**Cam lock for steel lockers and cabinets**

**Who needs it**
- Makers of sheet-steel lockers and cabinets need a cheap keyed lock whose turning cam catches behind the door frame. Fitting time matters as much as price.

**Fits into**
- Door sheet 0.7 to 1.5 mm thick, with a 19.1 mm round hole that has two side flats, 16.0 to 16.6 mm apart.
- Frame lip above the lock: edge 25 mm from the lock's axis, rear face 30 mm behind the door's front. Other frames will follow; only the cam may change for them.
- A few customers with 4 to 7 mm panels use their own M19 × 1 nut. The same body should serve them.

**Use**
- A quarter turn clockwise opens. The key works either way up and stays in until the door is locked again.
- Two keys with each lock; at least 150 different keys.
- Ten openings a day for ten years, indoors. It need not be watertight.

**Targets**
- Goes in from the front without tools, with 100 N at most; comes out from inside the open cabinet.
- Covers the hole's edge by 2.5 mm all round and stands no more than 4 mm proud of the door.
- The cam overlaps the lip by at least 4 mm.
- Locked, it resists 3 N m on the keyway, and the lock doesn't spin in its hole.
- Locked, the door resists a 100 N pull at the cam.
- At most 75 g with one key.

**Volume and making**
- 200,000 a year.
- Between our shop and regular suppliers we have plating, turning, plastic moulding, press work, milling, grinding, die casting, sintering, heat treatment, wire forming and hand assembly. Standard hardware is bought.

**Design reasoning**

Distances "behind the head" are measured from the door's front face.

## What the lock must bear

- **Forced keyway:** 3 N m on the locked plug, passed on to the door's flats.
- **Pulled door:** the lip pushes the cam rearward with 100 N. I place this 27.5 mm above the axis, a little outside the lip's edge.
- **Fitting:** everything behind the head must pass a hole as narrow as 16.0 mm.

## Decisions

**1. Two snap-in clips hold the lock.** A nut needs a hand and a spanner behind the door. One clip above the barrel would be quick, but the pull tips the 26 mm head about its upper rim, 13 mm above the axis. The moment is 100 × (27.5 − 13) = 1,450 N mm. A clip 9 mm above the axis has a 4 mm arm and would see about 360 N. One 9 mm below has 22 mm and sees 66 N. So the lower clip resists tipping, and the upper one draws the head tight.

**2. The barrel follows the hole.** It is 18.8 mm in diameter and 15.8 mm over the flats. The collar is 15.8 mm and the cam 15.5 mm wide, so they pass too. An M19 × 1 thread stands on the four corners behind a plain 2 mm door seat. It serves nuts on thick panels, on bodies without clips.

**3. Flat wafers do the locking.** Pin tumblers need driver pins and springs outside the plug. With a 12 mm plug, only 3.4 mm remains to the barrel's outside. Wafers keep their springs inside the plug and need grooves just 1.1 mm deep in the bore.

Six wafers take three depths of cut, 0.7 mm apart. Ramps between cuts should stay below 45°, so the deepest and shallowest cuts can't be neighbours. That leaves 239 codes. Another 23 never widen toward the tip and wouldn't trap the key. In 63 more, the widest step would push a wafer for the narrowest cut 1.4 mm past centre, deeper than the opposite groove allows. That leaves 153. Five wafers would give 99 before these deductions, too few.

**4. Torque is shared by six wafer edges.** Each end stands 1.1 mm out of the plug. The groove's wall pushes on it with a lever of about 5.9 mm: 3,000 / 5.9 / 6 = 85 N per wafer. On roughly 0.8 mm² of edge that is about 100 MPa, fair for brass against zinc if all six share it.

**5. The plug enters from the front.** Its head rests on a counterbore floor, which takes the pull on the cam and keeps the face low. A seventh sprung plate, the retainer, rides up a ramp and snaps out behind a lip. It keeps the plug in while the cam is off.

**6. A separate collar stops the turn.** Anything wider than the bore must be added behind it. The collar's 135° notch runs over a 45° lug on the body, leaving 90°. At 3 N m the lug sees 3,000 / 6.8 = 441 N, acting 1.5 mm above its root; bending there is about 100 MPa. Stops on the cam would have to be repeated for every frame.

**7. The cam is cranked.** Its seat lies 23 mm behind the head and its catching face at 31 mm, just past the lip. A flat cam would need a plug 8 mm longer, and a new plug for each frame depth. The cam is 3 mm S355. At the washer's edge the pull gives 100 × (27.5 − 5.1) = 2,240 N mm on a 14.8 mm wide section, or about 101 MPa.

**8. The clips differ.** The upper leaf is 0.4 mm thick and moves about 5 mm when pressed flat. A single leaf 15 mm long would reach about 2,800 MPa, so it is folded back on its foot and both legs flex. About 16 N × 15 mm on a 7 mm width then gives 1,290 MPa. The lower leaf moves only 2 mm, so a single 0.3 mm leaf will do. Both have a sloping tongue that bears in the hole and square shoulders that catch behind the sheet.

## Making 200,000 a year

- **Body, plug, collar:** zinc die castings. Turned brass would need flats, slots, channels and lug cut separately. The body parts through its axis. Its thread is cast on the corners, where the section narrows away from the parting, so the halves lift clear. Slides form the bore, grooves and lug. Bore and plug taper 0.5° a side. The body and collar are chrome plated.
- **Plug:** its slots and spring pockets lie along the die's pull. Only the M4 hole is drilled and tapped.
- **Cap:** 0.4 mm stainless 304, drawn, dished, then pierced.
- **Wafers and retainer:** blanked from 0.8 mm brass; only the window differs.
- **Cam:** pierced, trimmed and cranked in a progressive die, ground at the tip, zinc plated.
- **Clips:** carbon steel strip, formed soft, then hardened, tempered and blackened.
- **Keys:** 2.2 mm hard-rolled brass, blanked, cut to code and nickel plated; two go with each lock.
- **Springs:** seven, coiled from 0.15 mm stainless wire. They give about 0.15 N/mm: 0.3 N with the wafer out and 0.5 N with the key in.
- **Bought:** M4 × 8 screw and toothed contact washer.

## Putting it together

1. Crimp the cap on the plug.
2. Load each spring and wafer in code order, and stake a lug over each wafer's finger. Add the retainer likewise, then grease.
3. Stake both clips on the body's studs, over a mandrel.
4. Push the plug in from the front until the retainer snaps out.
5. Add collar, cam, washer and screw. The plug's square ends 0.3 mm short of the cam's back, so the screw clamps the cam.
6. Try the key both ways up.

## Check against the brief

- **Door and hole:** met by the barrel, 18.8 × 15.8 mm in a hole of 19.1 × 16.0 mm. The clips are shaped for 0.7 to 1.5 mm sheet; their grip at both limits is to be tested.
- **Cover:** met, 3.3 mm with the barrel pushed to one side.
- **Proud of the door:** met, 3.3 mm, or 3.6 mm with the plug pulled forward.
- **Cam overlap:** met. 6.7 mm of flat face ahead of the tip's bevel; still over 4 mm at one corner with all play against it.
- **Other frames:** met by changing the cam.
- **M19 nut:** met on 4 to 7 mm panels, with the clips left off and their studs pressed down, clear of the nut. Full thread ends 12.3 mm behind the head, leaving 5.3 mm for the nut on the thickest panel.
- **Quarter turn, key both ways up, key trapped:** met by the notch, the symmetrical blade and the bore.
- **150 keys:** not yet met, and to be tested. There are 153 codes, but 31 of them have the widest cut at the tip, where the point's ramp is 53° and may stick. Without them 122 remain. The key's point must grow from 2.3 to 3.2 mm, for a ramp of 44°, and the keyway must go 0.9 mm deeper. The screw's hole leaves room for that, as 1.4 mm parts the two. How the wafers ride over the longer point, with the key only part of the way in, has still to be worked out.
- **Fitting without tools, 100 N:** to be tested; estimate 60 N. Pressing both leaves from inside releases the lock.
- **3 N m and no spinning:** to be tested. The flats should hold to about 4 N m in 0.7 mm sheet, but the lock can twist 5.3° each way between 16.6 mm flats.
- **100 N pull:** to be tested. Beside its square hole the 3 mm cam sees about 100 × 25 / 11 = 227 MPa, even without help from the screw's clamping. A 2 mm cam would see 100 × 25 / 4.9 = 510 MPa there, above its yield.
- **Ten years' duty:** to be tested.
- **Mass:** met, about 65 g. The solid collar is only 4 g of it.
- **Low price:** not costed.
- **Quick fitting:** not shown; to be timed on a door.

**Open before release**
- The clips work within about a tenth of their estimated elastic limit. First samples must be checked for set; if they show any, the strip must be thinner.
- Slamming the door on a thrown cam may bend the upper clip, from about 80 N. The buyer must say what slam to allow for; a harder one needs a firmer catch than this folded leaf.
- In the thinnest sheet a hard pull can lift the head up to 1 mm before the shoulders catch. If the buyer can't live with that, thin sheet needs its own clips, with shoulders nearer the head.
- The body is only 0.6 mm thick between groove and clip channel, and open just behind the head, where the tongues duck in. The caster must confirm that so thin a wall fills.
- The plug's thrust ledge is 0.35 mm wide, and must be widened if the 100 N pull marks it.
- The cap is held in angle by its crimp alone, and the collar can be fitted a quarter turn wrong. Both need a locating feature, which the model doesn't have yet.

The model that follows still has the short key point, without the deeper keyway. Please don't release the lock for production until both have been altered and the points above are settled.

design.py (build123d, millimetres) builds the pieces and their assembly, and ends with product, the parts list, where each made piece names the folder of its shop programs. Its other words: bodies: what moves as one, the first standing still; joins: how the copies of a body hold; joints: a tree, each at 0 in the pose drawn; after: joints that move first; holds_by: the pair that keeps a setting, or hand, or load; loose: taken away before the rest moves; flexible: thin and springy; stops: copies that meet at the end of a range; followers: pushed along until they touch; springs: their two ends; order: each copy with the way it comes from, and how far; show: about six seconds of the product at work; stands: false if it is held, hung or bolted down; mounted: what a wall, door or bench holds; set: formed after fitting; comes_out: pulls right out; beside: lies by the product; limbs: a latch, tab or flap that bends as part of its piece; yearly: how many are made in a year; spec: the ratings, loads, sizes and flows of such a product; turn: leaves its place by turning; aside: pushed off its place meanwhile.

FILE: design.py
"""Disc tumbler cam lock with a cranked cam and snap-in clips."""
from math import radians, tan

from build123d import *


# The lock's pieces are built along z, which runs rearward from the back of the head; y is up.
DRAFT = 0.5
SLOPE = tan(radians(DRAFT))

# Body: M19 x 1 at the low limit of 6g, for the standard double-D door hole of 19.1 with flats 16 to 16.6 apart
HEAD_D, HEAD_T, HEAD_CROWN, RIM_R = 26, 3.1, 0.3, 0.8
MOUTH_D, MOUTH_R = 14.7, 0.2
THREAD_D, THREAD_PITCH, THREAD_L, THREAD_CHAMFER = 18.8, 1, 13, 0.7
THREAD_DEPTH, THREAD_ROOT_W = 0.55, 0.22
DOOR_SEAT_L, LEAD_IN = 2, 25  # where the door sits, the flats run out to the full diameter
FLATS, FLAT_H, FACET_ANGLE = 15.8, 7.8, 15
CHANNEL_W, CHANNEL_Y = 8, 7.8  # for the clips, above and below
RECESS_Z, RECESS_Y, RECESS_ANGLE = 12.4, 6.7, 14  # under the clip's loop
PORT_W, PORT_L = 3.2, 1.7  # the clips' tongues duck into these
NECK_D, BODY_L, EDGE_R = 15.7, 18, 0.3
SEAT_Z = -0.8  # floor of the counterbore
GROOVE_W, GROOVE_DEPTH, GROOVE_END = 5.9, 1.2, 11.7  # two locking grooves, each ending in a ramp
TRACK_FROM, TRACK_ARC = 240, 150  # the retainer's track
LUG_FROM, LUG_ARC, LUG_H, LUG_R, LUG_PLAY = 193, 45, 2.7, 6.05, 0.3  # stop lug
TURN = 90  # clockwise to open
STUD_D, STUD_X, STUD_HEAD_D, STUD_HEAD_H = 1.5, 1.8, 2, 0.25  # studs for the clips

# Plug
PLUG_D, PLAY, END_PLAY = 12, 0.2, 0.3  # runs in grease
KEYWAY_W, KEYWAY_H, KEYWAY_R = 2.6, 8.9, 0.25
WARD_H, WARD_Y, WARD_RAMP_L = 0.6, 2, 2.8
SLOT_W, SLOT_T = 5.4, 1  # wafer slots
POCKET_D, POCKET_X = 1.8, 3.5  # spring pockets
STAKE_X, STAKE_H = 4, 0.4  # a lug staked over each wafer's finger
SQUARE, SQUARE_R, SQUARE_PLAY = 7, 1, 0.2  # drive square
SCREW_D, TAP_DRILL, TAP_DEPTH, DRILL_DEPTH = 4, 3.3, 7.9, 9  # M4

# Cap
CAP_D, CAP_T, CAP_R, FACE_Z = 14.1, 0.4, 1.1, -3.3
DISH_D, DISH_DEPTH, DISH_BLEND = 6, 1.1, 0.4
CAP_SLOT_W, CAP_SLOT_H, CAP_SLOT_R = 2.6, 9, 0.3
CRIMP_Z, CRIMP_L, CRIMP_IN = -1.8, 0.7, 0.2

# Wafers and their springs
WAFER_T, WAFER_W, WAFER_R, WAFER_FILLET = 0.8, 5.2, 5.9, 0.2
WAFER_CORNER = 0.1  # with all play taken up, a wafer that is one cut off still catches by twice this
WINDOW_W, WINDOW_H, RETAINER_WINDOW_H = 2.8, 7, 6.5
FINGER_X, FINGER_Y, FINGER_H = 4.4, 1, 1.2
FIRST_Z, WAFER_PITCH, RETAINER_Z, THROW = 0.7, 2.1, 13.8, 1.1
CUTS = {"A": 3.4, "B": 2.7, "C": 2}  # half width of the key at each depth of cut
CODE = "ABCBBC"
SPRING_D, SPRING_WIRE, SPRING_COILS, SPRING_L, SPRING_FREE = 1.5, 0.15, 12, 5, 7  # 0.3 to 0.7 N

# Stop collar, cam and their fixing
COLLAR_D, CAM_Z = 15.8, 23
CAM_W, CAM_T, CAM_REACH, CAM_TIP_R = 15.5, 3, 33.5, 17.5
HUB_R, HUB_TAPER_Y = 7, 9
CRANK, CRANK_Y, CRANK_ANGLE, CAM_BEND_R = 8, 11.6, 80, 1.6
BEVEL_L, BEVEL_ANGLE = 1.8, 35
CLAMP_GAP = 0.3  # the square ends short of the cam's back, so that the screw clamps the cam
WASHER_D, WASHER_T, WASHER_BORE, SCREW_L = 10.2, 0.9, 4.1, 8  # contact washer NF E 25-511 M4, whose teeth bite the cam

# Clips, for a door of 0.7 to 1.5. The edge of the plain 19.1 hole presses each leaf flat, to 8.9 from the axis. Behind the
# sheet the leaf springs out until its tongue bears in the hole: the tongue's slope draws the head tight, and the square
# shoulders beside it stand behind the sheet and take a pull. Legs: each straight from the root on, and the bend after it.
CLIP_W, CLIP_BEND_R, CLIP_CORNER = 7, 0.65, 0.5
TONGUE_W, TONGUE_L, TONGUE_R = 2.5, 1.5, 0.2
STUD_HOLE_D, STUD_HOLE_X = 1.6, 1.4
# The upper one presses with 9 to 12 N; 16 N flatten it, at 1200 to 1300 MPa, since it is folded back on its foot and both legs flex.
CLIP_T, CLIP_Z = 0.4, 2.6
CLIP_LEGS = [(9.7, -RECESS_ANGLE), (4.3, 180 + RECESS_ANGLE), (2.9, -27.5), (10.8, 41), (1.95, 0)]
# The lower one takes the tipping moment of the cam: it presses with 3 to 6 N; 10 N flatten it, at 1250 MPa
LOWER_T, LOWER_Z = 0.3, 17.5
LOWER_LEGS = [(2.8, 6), (4.3, 11.5), (7.7, -42), (1.8, 0)]

# Key
KEY_T, BLADE_W, SHANK_L, LAND, TIP_L, TIP_W = 2.2, 8.7, 2.2, 1.2, 2.3, 0.6
BOW_W, BOW_L, BOW_R, SHOULDER_W, SHOULDER_L = 24, 19, 4, 12, 4
RING_SLOT_W, RING_SLOT_L, RING_SLOT_X = 4, 10.5, -17.5  # for the key ring
REBATE_Y, REBATE_X, REBATE_R = 1.8, 3.7, 3.5  # for the wards

COLLAR_Z = BODY_L + END_PLAY
PLUG_END = CAM_Z + CAM_T - CLAMP_GAP
KEYWAY_END = RETAINER_Z + SLOT_T / 2
WAFER_Z = [FIRST_Z + i * WAFER_PITCH for i in range(len(CODE))]
STATIONS = [(z, 0 if i % 2 else 180) for i, z in enumerate([*WAFER_Z, RETAINER_Z])]  # sprung down and up in turn
BLADE_L = WAFER_Z[-1] - FACE_Z + LAND / 2 + TIP_L
CLIP_AT = Plane((0, CHANNEL_Y, CLIP_Z), x_dir=(0, 0, 1), z_dir=(0, 1, 0)).location
LOWER_AT = Plane((0, -CHANNEL_Y, LOWER_Z), x_dir=(0, 0, -1), z_dir=(0, -1, 0)).location
ON_FACE = (Align.CENTER, Align.CENTER, Align.MIN)


def plug_r(z):
    """The plug tapers with the draft of the bore."""
    return PLUG_D / 2 - (z - SEAT_Z) * SLOPE


def lift(z):
    """How far a spring moves its wafer off centre, until its finger meets the staked lug."""
    return plug_r(z) + THROW - WAFER_R


def half_section(angle=0):
    """A plane through the axis, with x the radius and y along the axis."""
    return Plane.XZ.rotated((0, 0, angle))


def make_bore():
    """The bore and its locking grooves; the ramp at their end presses the retainer in as the plug is pushed home."""
    with BuildPart() as bore:
        with BuildSketch(half_section()):
            front, rear = plug_r(SEAT_Z), plug_r(GROOVE_END)
            Polygon((0, SEAT_Z), (front + GROOVE_DEPTH, SEAT_Z), (rear + GROOVE_DEPTH, GROOVE_END),
                    (rear, GROOVE_END + GROOVE_DEPTH), (0, GROOVE_END + GROOVE_DEPTH), align=None)
        revolve(axis=Axis.Z)
        with BuildSketch(Plane.XY.offset(SEAT_Z)):
            Rectangle(GROOVE_W, HEAD_D)
        extrude(amount=BODY_L, taper=DRAFT, mode=Mode.INTERSECT)
        with Locations((0, 0, SEAT_Z)):
            Cone(plug_r(SEAT_Z) + PLAY / 2, plug_r(BODY_L) + PLAY / 2, BODY_L - SEAT_Z, align=ON_FACE)
    return bore.part


def flats_section(facet):
    """Between the two flats, which are drafted from the parting and end in facets."""
    r, x, y = THREAD_D / 2, FLATS / 2 - FLAT_H / 2 * SLOPE, FLAT_H / 2
    top = x - (r - y) * tan(radians(facet))
    with BuildSketch() as section:
        Polygon((0, -r), (top, -r), (x, -y), (FLATS / 2, 0), (x, y), (top, r), (0, r), align=None)
        mirror(about=Plane.YZ)
    return section.sketch


def make_barrel():
    """The threaded length of the body; the thread is cast, and stands only on the four corners."""
    r, cut = THREAD_D / 2, THREAD_DEPTH + 0.05
    faceted, full = flats_section(FACET_ANGLE), flats_section(DRAFT)
    with BuildPart() as half_turn:
        with BuildLine():
            helix = Helix(THREAD_PITCH, THREAD_PITCH / 2, r)
        with BuildSketch(half_section()):
            root, near, far = r - THREAD_DEPTH, THREAD_ROOT_W / 2, THREAD_ROOT_W / 2 + cut * tan(radians(30))
            Polygon((root, -near), (root + cut, -far), (root + cut, far), (root, near), align=None)
        sweep(path=helix, is_frenet=True)
    with BuildPart() as barrel:
        extrude(faceted, amount=THREAD_L)
        extrude(full, amount=DOOR_SEAT_L)
        extrude(Pos(0, 0, DOOR_SEAT_L) * full, amount=THREAD_PITCH, taper=LEAD_IN)
        with BuildSketch(half_section()):
            Polygon((0, 0), (r, 0), (r, THREAD_L - THREAD_CHAMFER), (r - THREAD_CHAMFER, THREAD_L), (0, THREAD_L), align=None)
        revolve(axis=Axis.Z, mode=Mode.INTERSECT)
        with BuildSketch():
            with GridLocations(0, 2 * (CHANNEL_Y + r), 1, 2):
                Rectangle(CHANNEL_W, THREAD_D)
        extrude(amount=THREAD_L, mode=Mode.SUBTRACT)
        with Locations([Pos(0, 0, k * THREAD_PITCH / 2) * Rot(0, 0, 180 * k) for k in range(5, 2 * THREAD_L // THREAD_PITCH)]):
            add(half_turn.part, mode=Mode.SUBTRACT)
    return barrel.part


def make_body(staked=True):
    barrel, bore = make_barrel(), make_bore()
    with BuildPart() as body:
        # crowned head, drafted in its counterbore and on its back
        with BuildSketch(half_section()) as head:
            with BuildLine():
                rim, mouth = (HEAD_D / 2, HEAD_CROWN - HEAD_T), (MOUTH_D / 2, -HEAD_T)
                Polyline(mouth, (MOUTH_D / 2 - 0.05, SEAT_Z), (0, SEAT_Z), (0, 0), (THREAD_D / 2, 0), (HEAD_D / 2, -0.1), rim)
                TangentArc(mouth, rim, tangent=(1, 0))
            make_face()
            fillet(head.vertices().sort_by_distance(rim)[0], RIM_R)
            fillet(head.vertices().sort_by_distance(mouth)[0], MOUTH_R)
        revolve(axis=Axis.Z)
        add(barrel)
        with BuildSketch(Plane.XY.offset(THREAD_L)):
            Circle(NECK_D / 2)
        extrude(amount=BODY_L - THREAD_L)
        fillet(body.edges().group_by(Axis.Z)[-1], EDGE_R)
        # seat of the lower clip, and the recess for the upper one's loop
        with Locations((0, 0, THREAD_L)):
            Box(CLIP_W, CHANNEL_Y, LOWER_Z - THREAD_L, align=(Align.CENTER, Align.MAX, Align.MIN))
        with BuildSketch(Plane.YZ):
            floor = RECESS_Z + (CHANNEL_Y - RECESS_Y) / tan(radians(RECESS_ANGLE))
            Polygon((CHANNEL_Y, RECESS_Z), (NECK_D, RECESS_Z), (NECK_D, BODY_L), (RECESS_Y, BODY_L), (RECESS_Y, floor), align=None)
            Polygon((-NECK_D, THREAD_L), (-CHANNEL_Y, THREAD_L), (-CHANNEL_Y, BODY_L), (-NECK_D, BODY_L), align=None)
        extrude(amount=CHANNEL_W / 2, both=True, mode=Mode.SUBTRACT)
        Box(PORT_W, 2 * CHANNEL_Y, PORT_L, align=ON_FACE, mode=Mode.SUBTRACT)
        add(bore, mode=Mode.SUBTRACT)
        # track of the retainer, behind a lip and open to the rear
        with BuildSketch(half_section(TRACK_FROM)):
            inside, r, z = WAFER_R - THROW, plug_r(RETAINER_Z) + GROOVE_DEPTH, KEYWAY_END - WAFER_T - END_PLAY
            Polygon((inside, z), (r, z), (r + (BODY_L - z) * SLOPE, BODY_L), (inside, BODY_L), align=None)
        revolve(axis=Axis.Z, revolution_arc=TRACK_ARC, mode=Mode.SUBTRACT)
        # stop lug
        with BuildSketch(half_section(LUG_FROM)):
            with Locations((LUG_R, BODY_L)):
                Trapezoid(NECK_D / 2 - EDGE_R - LUG_R, LUG_H, 88.5, align=Align.MIN)
        revolve(axis=Axis.Z, revolution_arc=LUG_ARC)
        # two studs are staked over the root of each clip, on a mandrel; an offset punch reaches under the upper leaf
        for root, thickness in ((CLIP_AT, CLIP_T), (LOWER_AT, LOWER_T)):
            with Locations([root * Pos(STUD_HOLE_X, y) for y in (-STUD_X, STUD_X)]):
                Cylinder(STUD_D / 2, thickness + STUD_HEAD_H * (1 if staked else (STUD_HEAD_D / STUD_D) ** 2), align=ON_FACE)
                if staked:
                    with Locations((0, 0, thickness)):
                        Cylinder(STUD_HEAD_D / 2, STUD_HEAD_H, align=ON_FACE)
    return body.part


def cap_section(inset, crimp=CRIMP_IN, end=SEAT_Z):
    """Half the section within the cap's outer skin (inset 0) or inner skin (inset CAP_T), back to end."""
    r, z = CAP_D / 2 - inset, FACE_Z + inset
    ball = (DISH_D**2 / 4 + DISH_DEPTH**2) / (2 * DISH_DEPTH)
    with BuildSketch() as section:
        Polygon((0, z), (r, z), (r, CRIMP_Z), (r - crimp, CRIMP_Z + CRIMP_L), (r - crimp, end), (0, end), align=None)
        with Locations((0, FACE_Z + DISH_DEPTH - ball)):
            Circle(ball + inset, mode=Mode.SUBTRACT)
        fillet(section.vertices().sort_by_distance((DISH_D / 2, z))[0], CAP_T + DISH_BLEND - inset)
        fillet(section.vertices().sort_by_distance((r, z))[0], CAP_R - inset)
    return section.sketch


def make_cap(crimp=CRIMP_IN):
    outer, inner = cap_section(0, crimp), cap_section(CAP_T, crimp)
    with BuildPart() as cap:
        with BuildSketch(half_section()):
            add(outer)
            add(inner, mode=Mode.SUBTRACT)
            split(bisect_by=Plane.XZ.offset(-CRIMP_Z - CRIMP_L))
        revolve(axis=Axis.Z)
        with BuildSketch():
            RectangleRounded(CAP_SLOT_W, CAP_SLOT_H, CAP_SLOT_R)
        extrude(amount=FACE_Z, mode=Mode.SUBTRACT)
    return cap.part


def make_keyway():
    """A slot with a ward in two opposite corners; their fronts form a funnel that steers the key's point to the middle."""
    mouth, crest = FACE_Z + CAP_T, FACE_Z + CAP_T + WARD_RAMP_L
    with BuildPart() as keyway:
        for z in (FACE_Z, KEYWAY_END):
            less = 2 * (z - SEAT_Z) * SLOPE
            with BuildSketch(Plane.XY.offset(z)):
                RectangleRounded(KEYWAY_W - less, KEYWAY_H - less, KEYWAY_R)
        loft(ruled=True)
        for side in (-1, 1):
            with BuildSketch(Plane((side * (KEYWAY_W / 2 - WARD_H), 0, 0), x_dir=(0, side, 0), z_dir=(side, 0, SLOPE))):
                Polygon((CAP_SLOT_H / 2, mouth), (CAP_SLOT_H / 2, BODY_L), (WARD_Y - BODY_L * SLOPE, BODY_L), (WARD_Y, crest), align=None)
            extrude(amount=KEYWAY_W, mode=Mode.SUBTRACT)
    return keyway.part


def make_pocket(z, turn, staked=False):
    """The blind pocket of one spring, open to its wafer's slot, and the way of the wafer's finger."""
    with BuildPart() as pocket:
        with BuildSketch(Plane((0, FINGER_Y + lift(z) - SPRING_L, z), x_dir=(1, 0, 0), z_dir=(0, 1, 0))):
            with Locations((POCKET_X, 0)):
                Circle(POCKET_D / 2)
                Rectangle(POCKET_D * 0.7, SLOT_T, align=(Align.MAX, Align.CENTER))
        extrude(amount=PLUG_D, taper=-DRAFT)
        with BuildSketch(Plane((POCKET_X, FINGER_Y - lift(z) - PLAY, z), x_dir=(1, 0, 0), z_dir=(0, 1, 0))):
            Rectangle(FINGER_X + PLAY - POCKET_X, SLOT_T, align=(Align.MIN, Align.CENTER))
        extrude(amount=PLUG_D / 2, taper=-DRAFT)
        if staked:
            with Locations((STAKE_X, FINGER_Y + FINGER_H + lift(z), z)):
                Box(POCKET_D, STAKE_H, POCKET_D, align=(Align.MIN, Align.MIN, Align.CENTER), mode=Mode.SUBTRACT)
    return Rot(0, 0, turn) * pocket.part


def make_plug(tapped=True, staked=True):
    head, keyway, pockets = cap_section(CAP_T), make_keyway(), [make_pocket(z, turn, staked) for z, turn in STATIONS]
    with BuildPart() as plug:
        with BuildSketch(half_section()):
            add(head)
            Polygon((0, SEAT_Z), (plug_r(SEAT_Z), SEAT_Z), (plug_r(COLLAR_Z), COLLAR_Z), (0, COLLAR_Z), align=None)
        revolve(axis=Axis.Z)
        with BuildSketch(Plane.XY.offset(COLLAR_Z)):
            RectangleRounded(SQUARE, SQUARE, SQUARE_R)
        extrude(amount=PLUG_END - COLLAR_Z, taper=DRAFT)
        add(keyway, mode=Mode.SUBTRACT)
        # wafer slots, drafted both ways from the parting
        with BuildSketch(Plane.XZ):
            with Locations([(0, z) for z, _ in STATIONS]):
                Rectangle(SLOT_W, SLOT_T)
        extrude(amount=PLUG_D / 2, both=True, taper=-DRAFT, mode=Mode.SUBTRACT)
        add(pockets, mode=Mode.SUBTRACT)
        if tapped:
            with BuildSketch(half_section()):
                r, z = TAP_DRILL / 2, PLUG_END - DRILL_DEPTH
                Polygon((0, z - r / tan(radians(59))), (r, z), (r, PLUG_END), (0, PLUG_END), align=None)
            revolve(axis=Axis.Z, mode=Mode.SUBTRACT)
            with Locations((0, 0, PLUG_END)):
                Hole(SCREW_D / 2, TAP_DEPTH)
    return plug.part


def make_wafer(cut, window=WINDOW_H):
    """The key bears on the window's lower edge; the spring pushes the finger up."""
    with BuildPart() as wafer:
        with BuildSketch() as blank:
            Circle(WAFER_R)
            Rectangle(WAFER_W, 3 * WAFER_R, mode=Mode.INTERSECT)
            with Locations((0, FINGER_Y)):
                Rectangle(FINGER_X, FINGER_H, align=Align.MIN)
            fillet(blank.vertices().filter_by_position(Axis.Y, 0, WAFER_R / 2), WAFER_FILLET)
            fillet(blank.vertices().filter_by(lambda v: abs(v.Y) > WAFER_R / 2), WAFER_CORNER)
            with Locations((0, window / 2 - cut)):
                RectangleRounded(WINDOW_W, window, WAFER_FILLET, mode=Mode.SUBTRACT)
        extrude(amount=WAFER_T / 2, both=True)
    return wafer.part


def make_retainer():
    """It rides up the groove's ramp as the plug is fitted, and springs out behind it; its window clears the key's tip."""
    return make_wafer(CUTS["A"], RETAINER_WINDOW_H)


def make_spring():
    with BuildPart() as spring:
        with BuildSketch():
            Circle(SPRING_D / 2)
            Circle(SPRING_D / 2 - SPRING_WIRE, mode=Mode.SUBTRACT)
        extrude(amount=SPRING_L)
    return spring.part


def make_collar():
    length = CAM_Z - COLLAR_Z
    with BuildPart() as collar:
        with BuildSketch(Plane.XY.offset(length)):
            Circle(COLLAR_D / 2)
        extrude(amount=-length, taper=DRAFT)
        fillet(collar.edges().group_by(Axis.Z)[0], EDGE_R)
        with BuildSketch():
            RectangleRounded(SQUARE + SQUARE_PLAY, SQUARE + SQUARE_PLAY, SQUARE_R)
        extrude(amount=length, taper=DRAFT, mode=Mode.SUBTRACT)
        # the ends of this notch meet the body's lug
        with BuildSketch(half_section(LUG_FROM - TURN)):
            with Locations((LUG_R - LUG_PLAY, 0)):
                Trapezoid(COLLAR_D / 2, LUG_H + LUG_PLAY - END_PLAY, 88.5, align=Align.MIN)
        revolve(axis=Axis.Z, revolution_arc=LUG_ARC + TURN, mode=Mode.SUBTRACT)
    return collar.part


def cam_line():
    """Corners of the cam's middle line, as (y, z)."""
    z = CAM_T / 2
    return [(-HUB_R, z), (CRANK_Y, z), (CRANK_Y + CRANK / tan(radians(CRANK_ANGLE)), z + CRANK), (CAM_REACH, z + CRANK)]


def cam_outline(reach=CAM_REACH):
    with BuildSketch() as outline:
        with BuildLine():
            side = reach - CAM_TIP_R + (CAM_TIP_R**2 - CAM_W**2 / 4) ** 0.5
            Polyline((HUB_R, 0), (CAM_W / 2, HUB_TAPER_Y), (CAM_W / 2, side))
            ThreePointArc((CAM_W / 2, side), (0, reach), (-CAM_W / 2, side))
            Polyline((-CAM_W / 2, side), (-CAM_W / 2, HUB_TAPER_Y), (-HUB_R, 0))
            ThreePointArc((-HUB_R, 0), (0, -HUB_R), (HUB_R, 0))
        make_face()
        RectangleRounded(SQUARE, SQUARE, SQUARE_R, mode=Mode.SUBTRACT)  # the plug's square is drafted to 0.1 less here
    return outline.sketch


def make_cam():
    outline = cam_outline()
    with BuildPart() as cam:
        with BuildSketch(Plane.YZ):
            with BuildLine():
                FilletPolyline(cam_line(), radius=CAM_BEND_R + CAM_T / 2)
            trace(line_width=CAM_T)
        extrude(amount=CAM_W, both=True)
        extrude(outline, amount=CRANK + CAM_T, mode=Mode.INTERSECT)
        with BuildSketch(Plane.YZ):
            Polygon((CAM_REACH - BEVEL_L, CRANK), (CAM_REACH, CRANK), (CAM_REACH, CRANK + BEVEL_L * tan(radians(BEVEL_ANGLE))), align=None)
        extrude(amount=CAM_W, both=True, mode=Mode.SUBTRACT)
    return cam.part


def leaf_line(legs, thickness):
    """The middle line of a clip, from the end of its root."""
    with BuildLine() as line:
        point, heading = (0, thickness / 2), 0
        for length, bend in legs:
            straight = PolarLine(point, length, heading)
            if bend:
                point, heading = JernArc(straight @ 1, straight % 1, CLIP_BEND_R + thickness / 2, bend) @ 1, heading + bend
    return Wire(line.edges())


def shoulders():
    """What is trimmed away beside the tongue, about its tip."""
    with BuildSketch() as notches:
        with GridLocations(0, CLIP_W + TONGUE_W, 1, 2):
            RectangleRounded(2 * TONGUE_L, CLIP_W, TONGUE_R)
    return notches.sketch

def make_leaf(legs, thickness):
    line, notches = leaf_line(legs, thickness), shoulders()
    nose = Plane.XZ * line
    with BuildPart() as leaf:
        with BuildSketch(Plane.XZ):
            trace(line, line_width=thickness)
        extrude(amount=CLIP_W / 2, both=True)
        fillet(leaf.edges().filter_by(Axis.Z).sort_by_distance((0, 0, 0))[:2], CLIP_CORNER)
        with BuildSketch(Plane(nose @ 1, x_dir=nose % 1, z_dir=(nose % 1).cross(Vector(0, 1, 0)))):
            add(notches)
        extrude(amount=thickness, both=True, mode=Mode.SUBTRACT)
        with Locations([(STUD_HOLE_X, y, thickness) for y in (-STUD_X, STUD_X)]):
            Hole(STUD_HOLE_D / 2, thickness)
    return leaf.part


def make_clip():
    return make_leaf(CLIP_LEGS, CLIP_T)


def make_lower_clip():
    return make_leaf(LOWER_LEGS, LOWER_T)

def key_edge(cuts):
    """One edge of the blade, from the shoulder to the tip."""
    lands = [(z - FACE_Z + side * LAND / 2, cut) for z, cut in zip(WAFER_Z, cuts) for side in (-1, 1)]
    return [(0, BLADE_W / 2), (SHANK_L, BLADE_W / 2), *lands, (BLADE_L, TIP_W / 2)]


def key_outline(cuts):
    with BuildSketch() as outline:
        with Locations((-SHOULDER_L - BOW_L / 2, 0)):
            RectangleRounded(BOW_L, BOW_W, BOW_R)
        Rectangle(BOW_L / 2, SHOULDER_W, align=(Align.MAX, Align.CENTER))
        fillet(outline.vertices().sort_by_distance((-SHOULDER_L, 0))[:2], 1.5)
        fillet(outline.vertices().group_by(Axis.X)[-1], 0.8)
        edge = key_edge(cuts)
        Polygon(*[(x, -y) for x, y in edge], *edge[::-1], align=None)
        with Locations((RING_SLOT_X, 0)):
            SlotCenterToCenter(RING_SLOT_L, RING_SLOT_W, rotation=90, mode=Mode.SUBTRACT)
    return outline.sketch


def make_key():
    outline = key_outline([CUTS[c] for c in CODE])
    with BuildPart() as key:
        extrude(outline, amount=KEY_T / 2, both=True)
        # a rebate along one edge of each face, so that the key enters either way up
        for turn in (0, 180):
            with BuildSketch(Plane.XY.rotated((turn, 0, 0)).offset(KEY_T / 2)):
                with Locations((BLADE_L, -REBATE_Y - REBATE_R)):
                    SlotCenterToCenter(2 * (BLADE_L - REBATE_X), 2 * REBATE_R)
            extrude(amount=-WARD_H, mode=Mode.SUBTRACT)
    return key.part


def make_toothed_washer():
    """As pressed flat."""
    with BuildPart() as washer:
        with BuildSketch():
            Circle(WASHER_D / 2)
            Circle(WASHER_BORE / 2, mode=Mode.SUBTRACT)
        extrude(amount=WASHER_T)
        with PolarLocations(WASHER_D / 2, 12):
            Box(1.2, 1, WASHER_T / 3, align=ON_FACE, mode=Mode.SUBTRACT)
    return washer.part


def make_screw():
    """ISO 7045 M4."""
    with BuildPart() as screw:
        with BuildSketch(half_section()):
            with BuildLine():
                Polyline((2.45, 3.1), (0, 3.1), (0, -SCREW_L), (1.55, -SCREW_L), (2, 0.5 - SCREW_L), (2, 0), (4, 0), (4, 1.3))
                RadiusArc((2.45, 3.1), (4, 1.3), 2)
            make_face()
        revolve(axis=Axis.Z)
        with BuildSketch(Plane.XY.offset(3.1)):
            Rectangle(4.4, 1)
            Rectangle(1, 4.4)
        extrude(amount=-2, mode=Mode.SUBTRACT)
    return screw.part


AXIS_Z = HEAD_D / 2
LOCK = Plane((0, 0, AXIS_Z), x_dir=(-1, 0, 0), z_dir=(0, 1, 0)).location
WAFER_AT = [LOCK * Rot(0, 0, turn) * Pos(0, lift(z), z) for z, turn in STATIONS]
SPRING_AT = [at * Pos(POCKET_X, FINGER_Y - SPRING_L, 0) * Rot(-90, 0, 0) for at in WAFER_AT]
KEY_X, KEY_OUT = 24, 24
KEY_AT = Pos(KEY_X, FACE_Z - KEY_OUT, KEY_T / 2) * Rot(0, 0, 90)

if __name__ == "__main__":
    wafers, spring = {c: make_wafer(cut) for c, cut in CUTS.items()}, make_spring()
    assembly = Compound(children=[
        LOCK * make_body(),  # Body-1
        LOCK * CLIP_AT * make_clip(),  # Clip-1
        LOCK * LOWER_AT * make_lower_clip(),  # Lower clip-1
        LOCK * make_plug(),  # Plug-1
        LOCK * make_cap(),  # Cap-1
        *[at * wafers[c] for at, c in zip(WAFER_AT, CODE) if c == "A"],  # Wafer A
        *[at * wafers[c] for at, c in zip(WAFER_AT, CODE) if c == "B"],  # Wafer B
        *[at * wafers[c] for at, c in zip(WAFER_AT, CODE) if c == "C"],  # Wafer C
        WAFER_AT[-1] * make_retainer(),  # Retainer-1
        *[at * spring for at in SPRING_AT],  # Spring
        LOCK * Pos(0, 0, COLLAR_Z) * make_collar(),  # Stop collar-1
        LOCK * Pos(0, 0, CAM_Z) * make_cam(),  # Cam-1
        LOCK * Pos(0, 0, CAM_Z + CAM_T) * make_toothed_washer(),  # Toothed washer-1
        LOCK * Pos(0, 0, CAM_Z + CAM_T + WASHER_T) * make_screw(),  # Screw-1
        KEY_AT * make_key(),  # Key-1
    ])

WAFERS = [f"Wafer {c}-{CODE[:i + 1].count(c)}" for i, c in enumerate(CODE)]
SLIDERS = [*WAFERS, "Retainer-1"]
SPRINGS = [f"Spring-{i + 1}" for i in range(len(STATIONS))]
SLIDES = [*(f"wafer {i + 1}" for i in range(len(CODE))), "retainer"]
OUTWARD = [[0, 0, -1 if turn else 1] for _, turn in STATIONS]
# Travel past flush: a wafer to the opposite groove's floor, the retainer to the bore.
BEYOND = [*(lift(z) + GROOVE_DEPTH - THROW for z in WAFER_Z), plug_r(RETAINER_Z) + PLAY / 2 - WAFER_R]
REAR, FRONT = [0, 1, 0], [0, -1, 0]
KEY_SWING_X = (KEY_X - AXIS_Z + KEY_T / 2) / 2
CLIP_PIVOT, CLIP_DUCK, LOWER_PIVOT, LOWER_DUCK = Vector(11.9, 0, 0.8), 24, Vector(5.5, 0, 0.4), 13.5
KEY_IN = {"key.turn": -90, "key.slide": KEY_OUT}

product = {
    "name": "Cam lock with cranked cam and clip",
    "yearly": 200000,
    "pieces": {  # zinc is die casting alloy ZnAl4
        "Body": {"folder": "body", "material": "zinc", "finish": "chrome", "set": True},
        "Clip": {"folder": "clip", "material": "steel C45", "finish": "blackened steel", "flexible": True},
        "Lower clip": {"folder": "lower_clip", "material": "steel C45", "finish": "blackened steel", "flexible": True},
        "Plug": {"folder": "plug", "material": "zinc", "finish": "zinc", "set": True},
        "Cap": {"folder": "cap", "material": "stainless steel 304", "finish": "stainless steel", "set": True},
        **{f"Wafer {c}": {"folder": f"wafer_{c.lower()}", "material": "brass C260", "finish": "brass"} for c in CUTS},
        "Retainer": {"folder": "retainer", "material": "brass C260", "finish": "brass"},
        "Spring": {"folder": "spring", "material": "stainless steel 304", "finish": "stainless steel"},
        "Stop collar": {"folder": "stop_collar", "material": "zinc", "finish": "chrome"},
        "Cam": {"folder": "cam", "material": "structural steel S355", "finish": "zinc steel"},  # cold-forming strip S355MC
        "Key": {"folder": "key", "material": "brass C260", "finish": "nickel"},  # hard-rolled strip; one of the two keys that are sold
        "Toothed washer": {"bought": "toothed contact washer NF E 25-511 M4, 10.2 x 0.9", "material": "spring steel", "finish": "zinc steel", "grams": 0.5},
        "Screw": {"bought": f"ISO7045 M{SCREW_D}x{SCREW_L}"},
    },
    "bodies": {
        "body": ["Body-1", "Clip-1", "Lower clip-1"],
        "plug": ["Plug-1", "Cap-1", "Stop collar-1", "Cam-1", "Toothed washer-1", "Screw-1", *SPRINGS],
        **{name: [copy] for name, copy in zip(SLIDES, SLIDERS)},
        "key": ["Key-1"],
    },
    "joins": [["Body-1", "Clip-1", "stake"], ["Body-1", "Lower clip-1", "stake"], ["Cap-1", "Plug-1", "crimp"]],
    "joints": [
        # shut, all six wafers catch in the grooves; open, the cam's weight keeps it on its stop
        {"name": "turn", "type": "hinge", "on": "body", "moves": "plug", "at": [0, 0, AXIS_Z], "axis": REAR, "range": [0, TURN], "after": KEY_IN, "holds_by": [WAFERS[0], "Body-1"]},
        {"name": "key", "type": "turn-slide", "on": "plug", "moves": "key", "at": [KEY_SWING_X, 0, KEY_T / 2 - KEY_SWING_X], "axis": REAR,
         "range": {"turn": [-90, 0], "slide": [0, KEY_OUT]}, "loose": True, "comes_out": True},
        *[{"name": name, "type": "slide", "on": "plug", "moves": name, "at": [0, z, AXIS_Z], "axis": way, "range": [-lift(z) - beyond, 0]}
          for name, (z, _), way, beyond in zip(SLIDES, STATIONS, OUTWARD, BEYOND)],
    ],
    "limbs": [{"name": "leaf", "of": "Clip-1", "box": [[-CLIP_Z, -CLIP_W, 1.2 * CLIP_T], [CLIP_PIVOT.X, CLIP_W, HEAD_D / 2]],
               "at": (LOCK * CLIP_AT * Pos(CLIP_PIVOT)).position, "axis": [1, 0, 0], "range": [0, CLIP_DUCK]},
              {"name": "lower leaf", "of": "Lower clip-1", "box": [[LOWER_PIVOT.X, -CLIP_W, 0], [LOWER_Z, CLIP_W, HEAD_D / 2]],
               "at": (LOCK * LOWER_AT * Pos(LOWER_PIVOT)).position, "axis": [-1, 0, 0], "range": [0, LOWER_DUCK]}],
    "stops": [{"joint": "turn", "at": at, "between": ["Stop collar-1", "Body-1"]} for at in (0, TURN)],
    "followers": [{"joint": name, "between": [copy, "Key-1"], "toward": 1} for name, copy in zip(SLIDES, WAFERS)],
    "springs": [{"copy": copy, "from": ["plug", at.position], "to": [name, (at * Pos(0, 0, SPRING_L)).position]} for copy, name, at in zip(SPRINGS, SLIDES, SPRING_AT)],
    "order": [
        {"put": ["Plug-1"]},
        {"put": ["Cap-1"], "from": FRONT, "travel": 10},
        *[{"put": [copy], "from": way, "travel": 15} for pair, way in zip(zip(SPRINGS, SLIDERS), OUTWARD) for copy in pair],
        {"group": "housing", "steps": [{"put": ["Body-1"]}, {"put": ["Clip-1"], "from": [0, 0, 1], "travel": 10},
                                       {"put": ["Lower clip-1"], "from": [0, 0, -1], "travel": 10}]},
        # the ramp at the end of the lower groove pushes the retainer aside
        {"put": ["@housing"], "from": REAR, "travel": 35, "aside": {"Retainer-1": [0, 0, lift(RETAINER_Z)]}},
        *[{"put": [copy], "from": REAR, "travel": 15} for copy in ("Stop collar-1", "Cam-1", "Toothed washer-1", "Screw-1")],
        {"put": ["Key-1"], "from": [0, 0, 1], "travel": 10},
    ],
    "show": [
        {"move": {"key.turn": -90}, "seconds": 0.7},
        {"move": {"key.slide": KEY_OUT}, "seconds": 1.3},
        {"move": {"turn": TURN}, "seconds": 1.2},
        {"move": {"turn": 0}, "seconds": 1.2},
        {"move": {"key.slide": 0}, "seconds": 1},
        {"move": {"key.turn": 0}, "seconds": 0.6},
    ],
    "spec": {
        "grams": 65,
        "work": [{"drive": "turn", "by": "finger", "out": "turn", "travel": TURN}],  # key, plug and cam turn as one
        "loads": [{"joint": "turn", "newton_metres": 3},
                  {"on": "Cam-1", "newtons": 100, "way": REAR, "at": [0, CAM_Z + CRANK, AXIS_Z + CAM_REACH - 6]}],
    },
    "stands": False,
    "mounted": ["Body-1"],
    "beside": ["Key-1"],
}
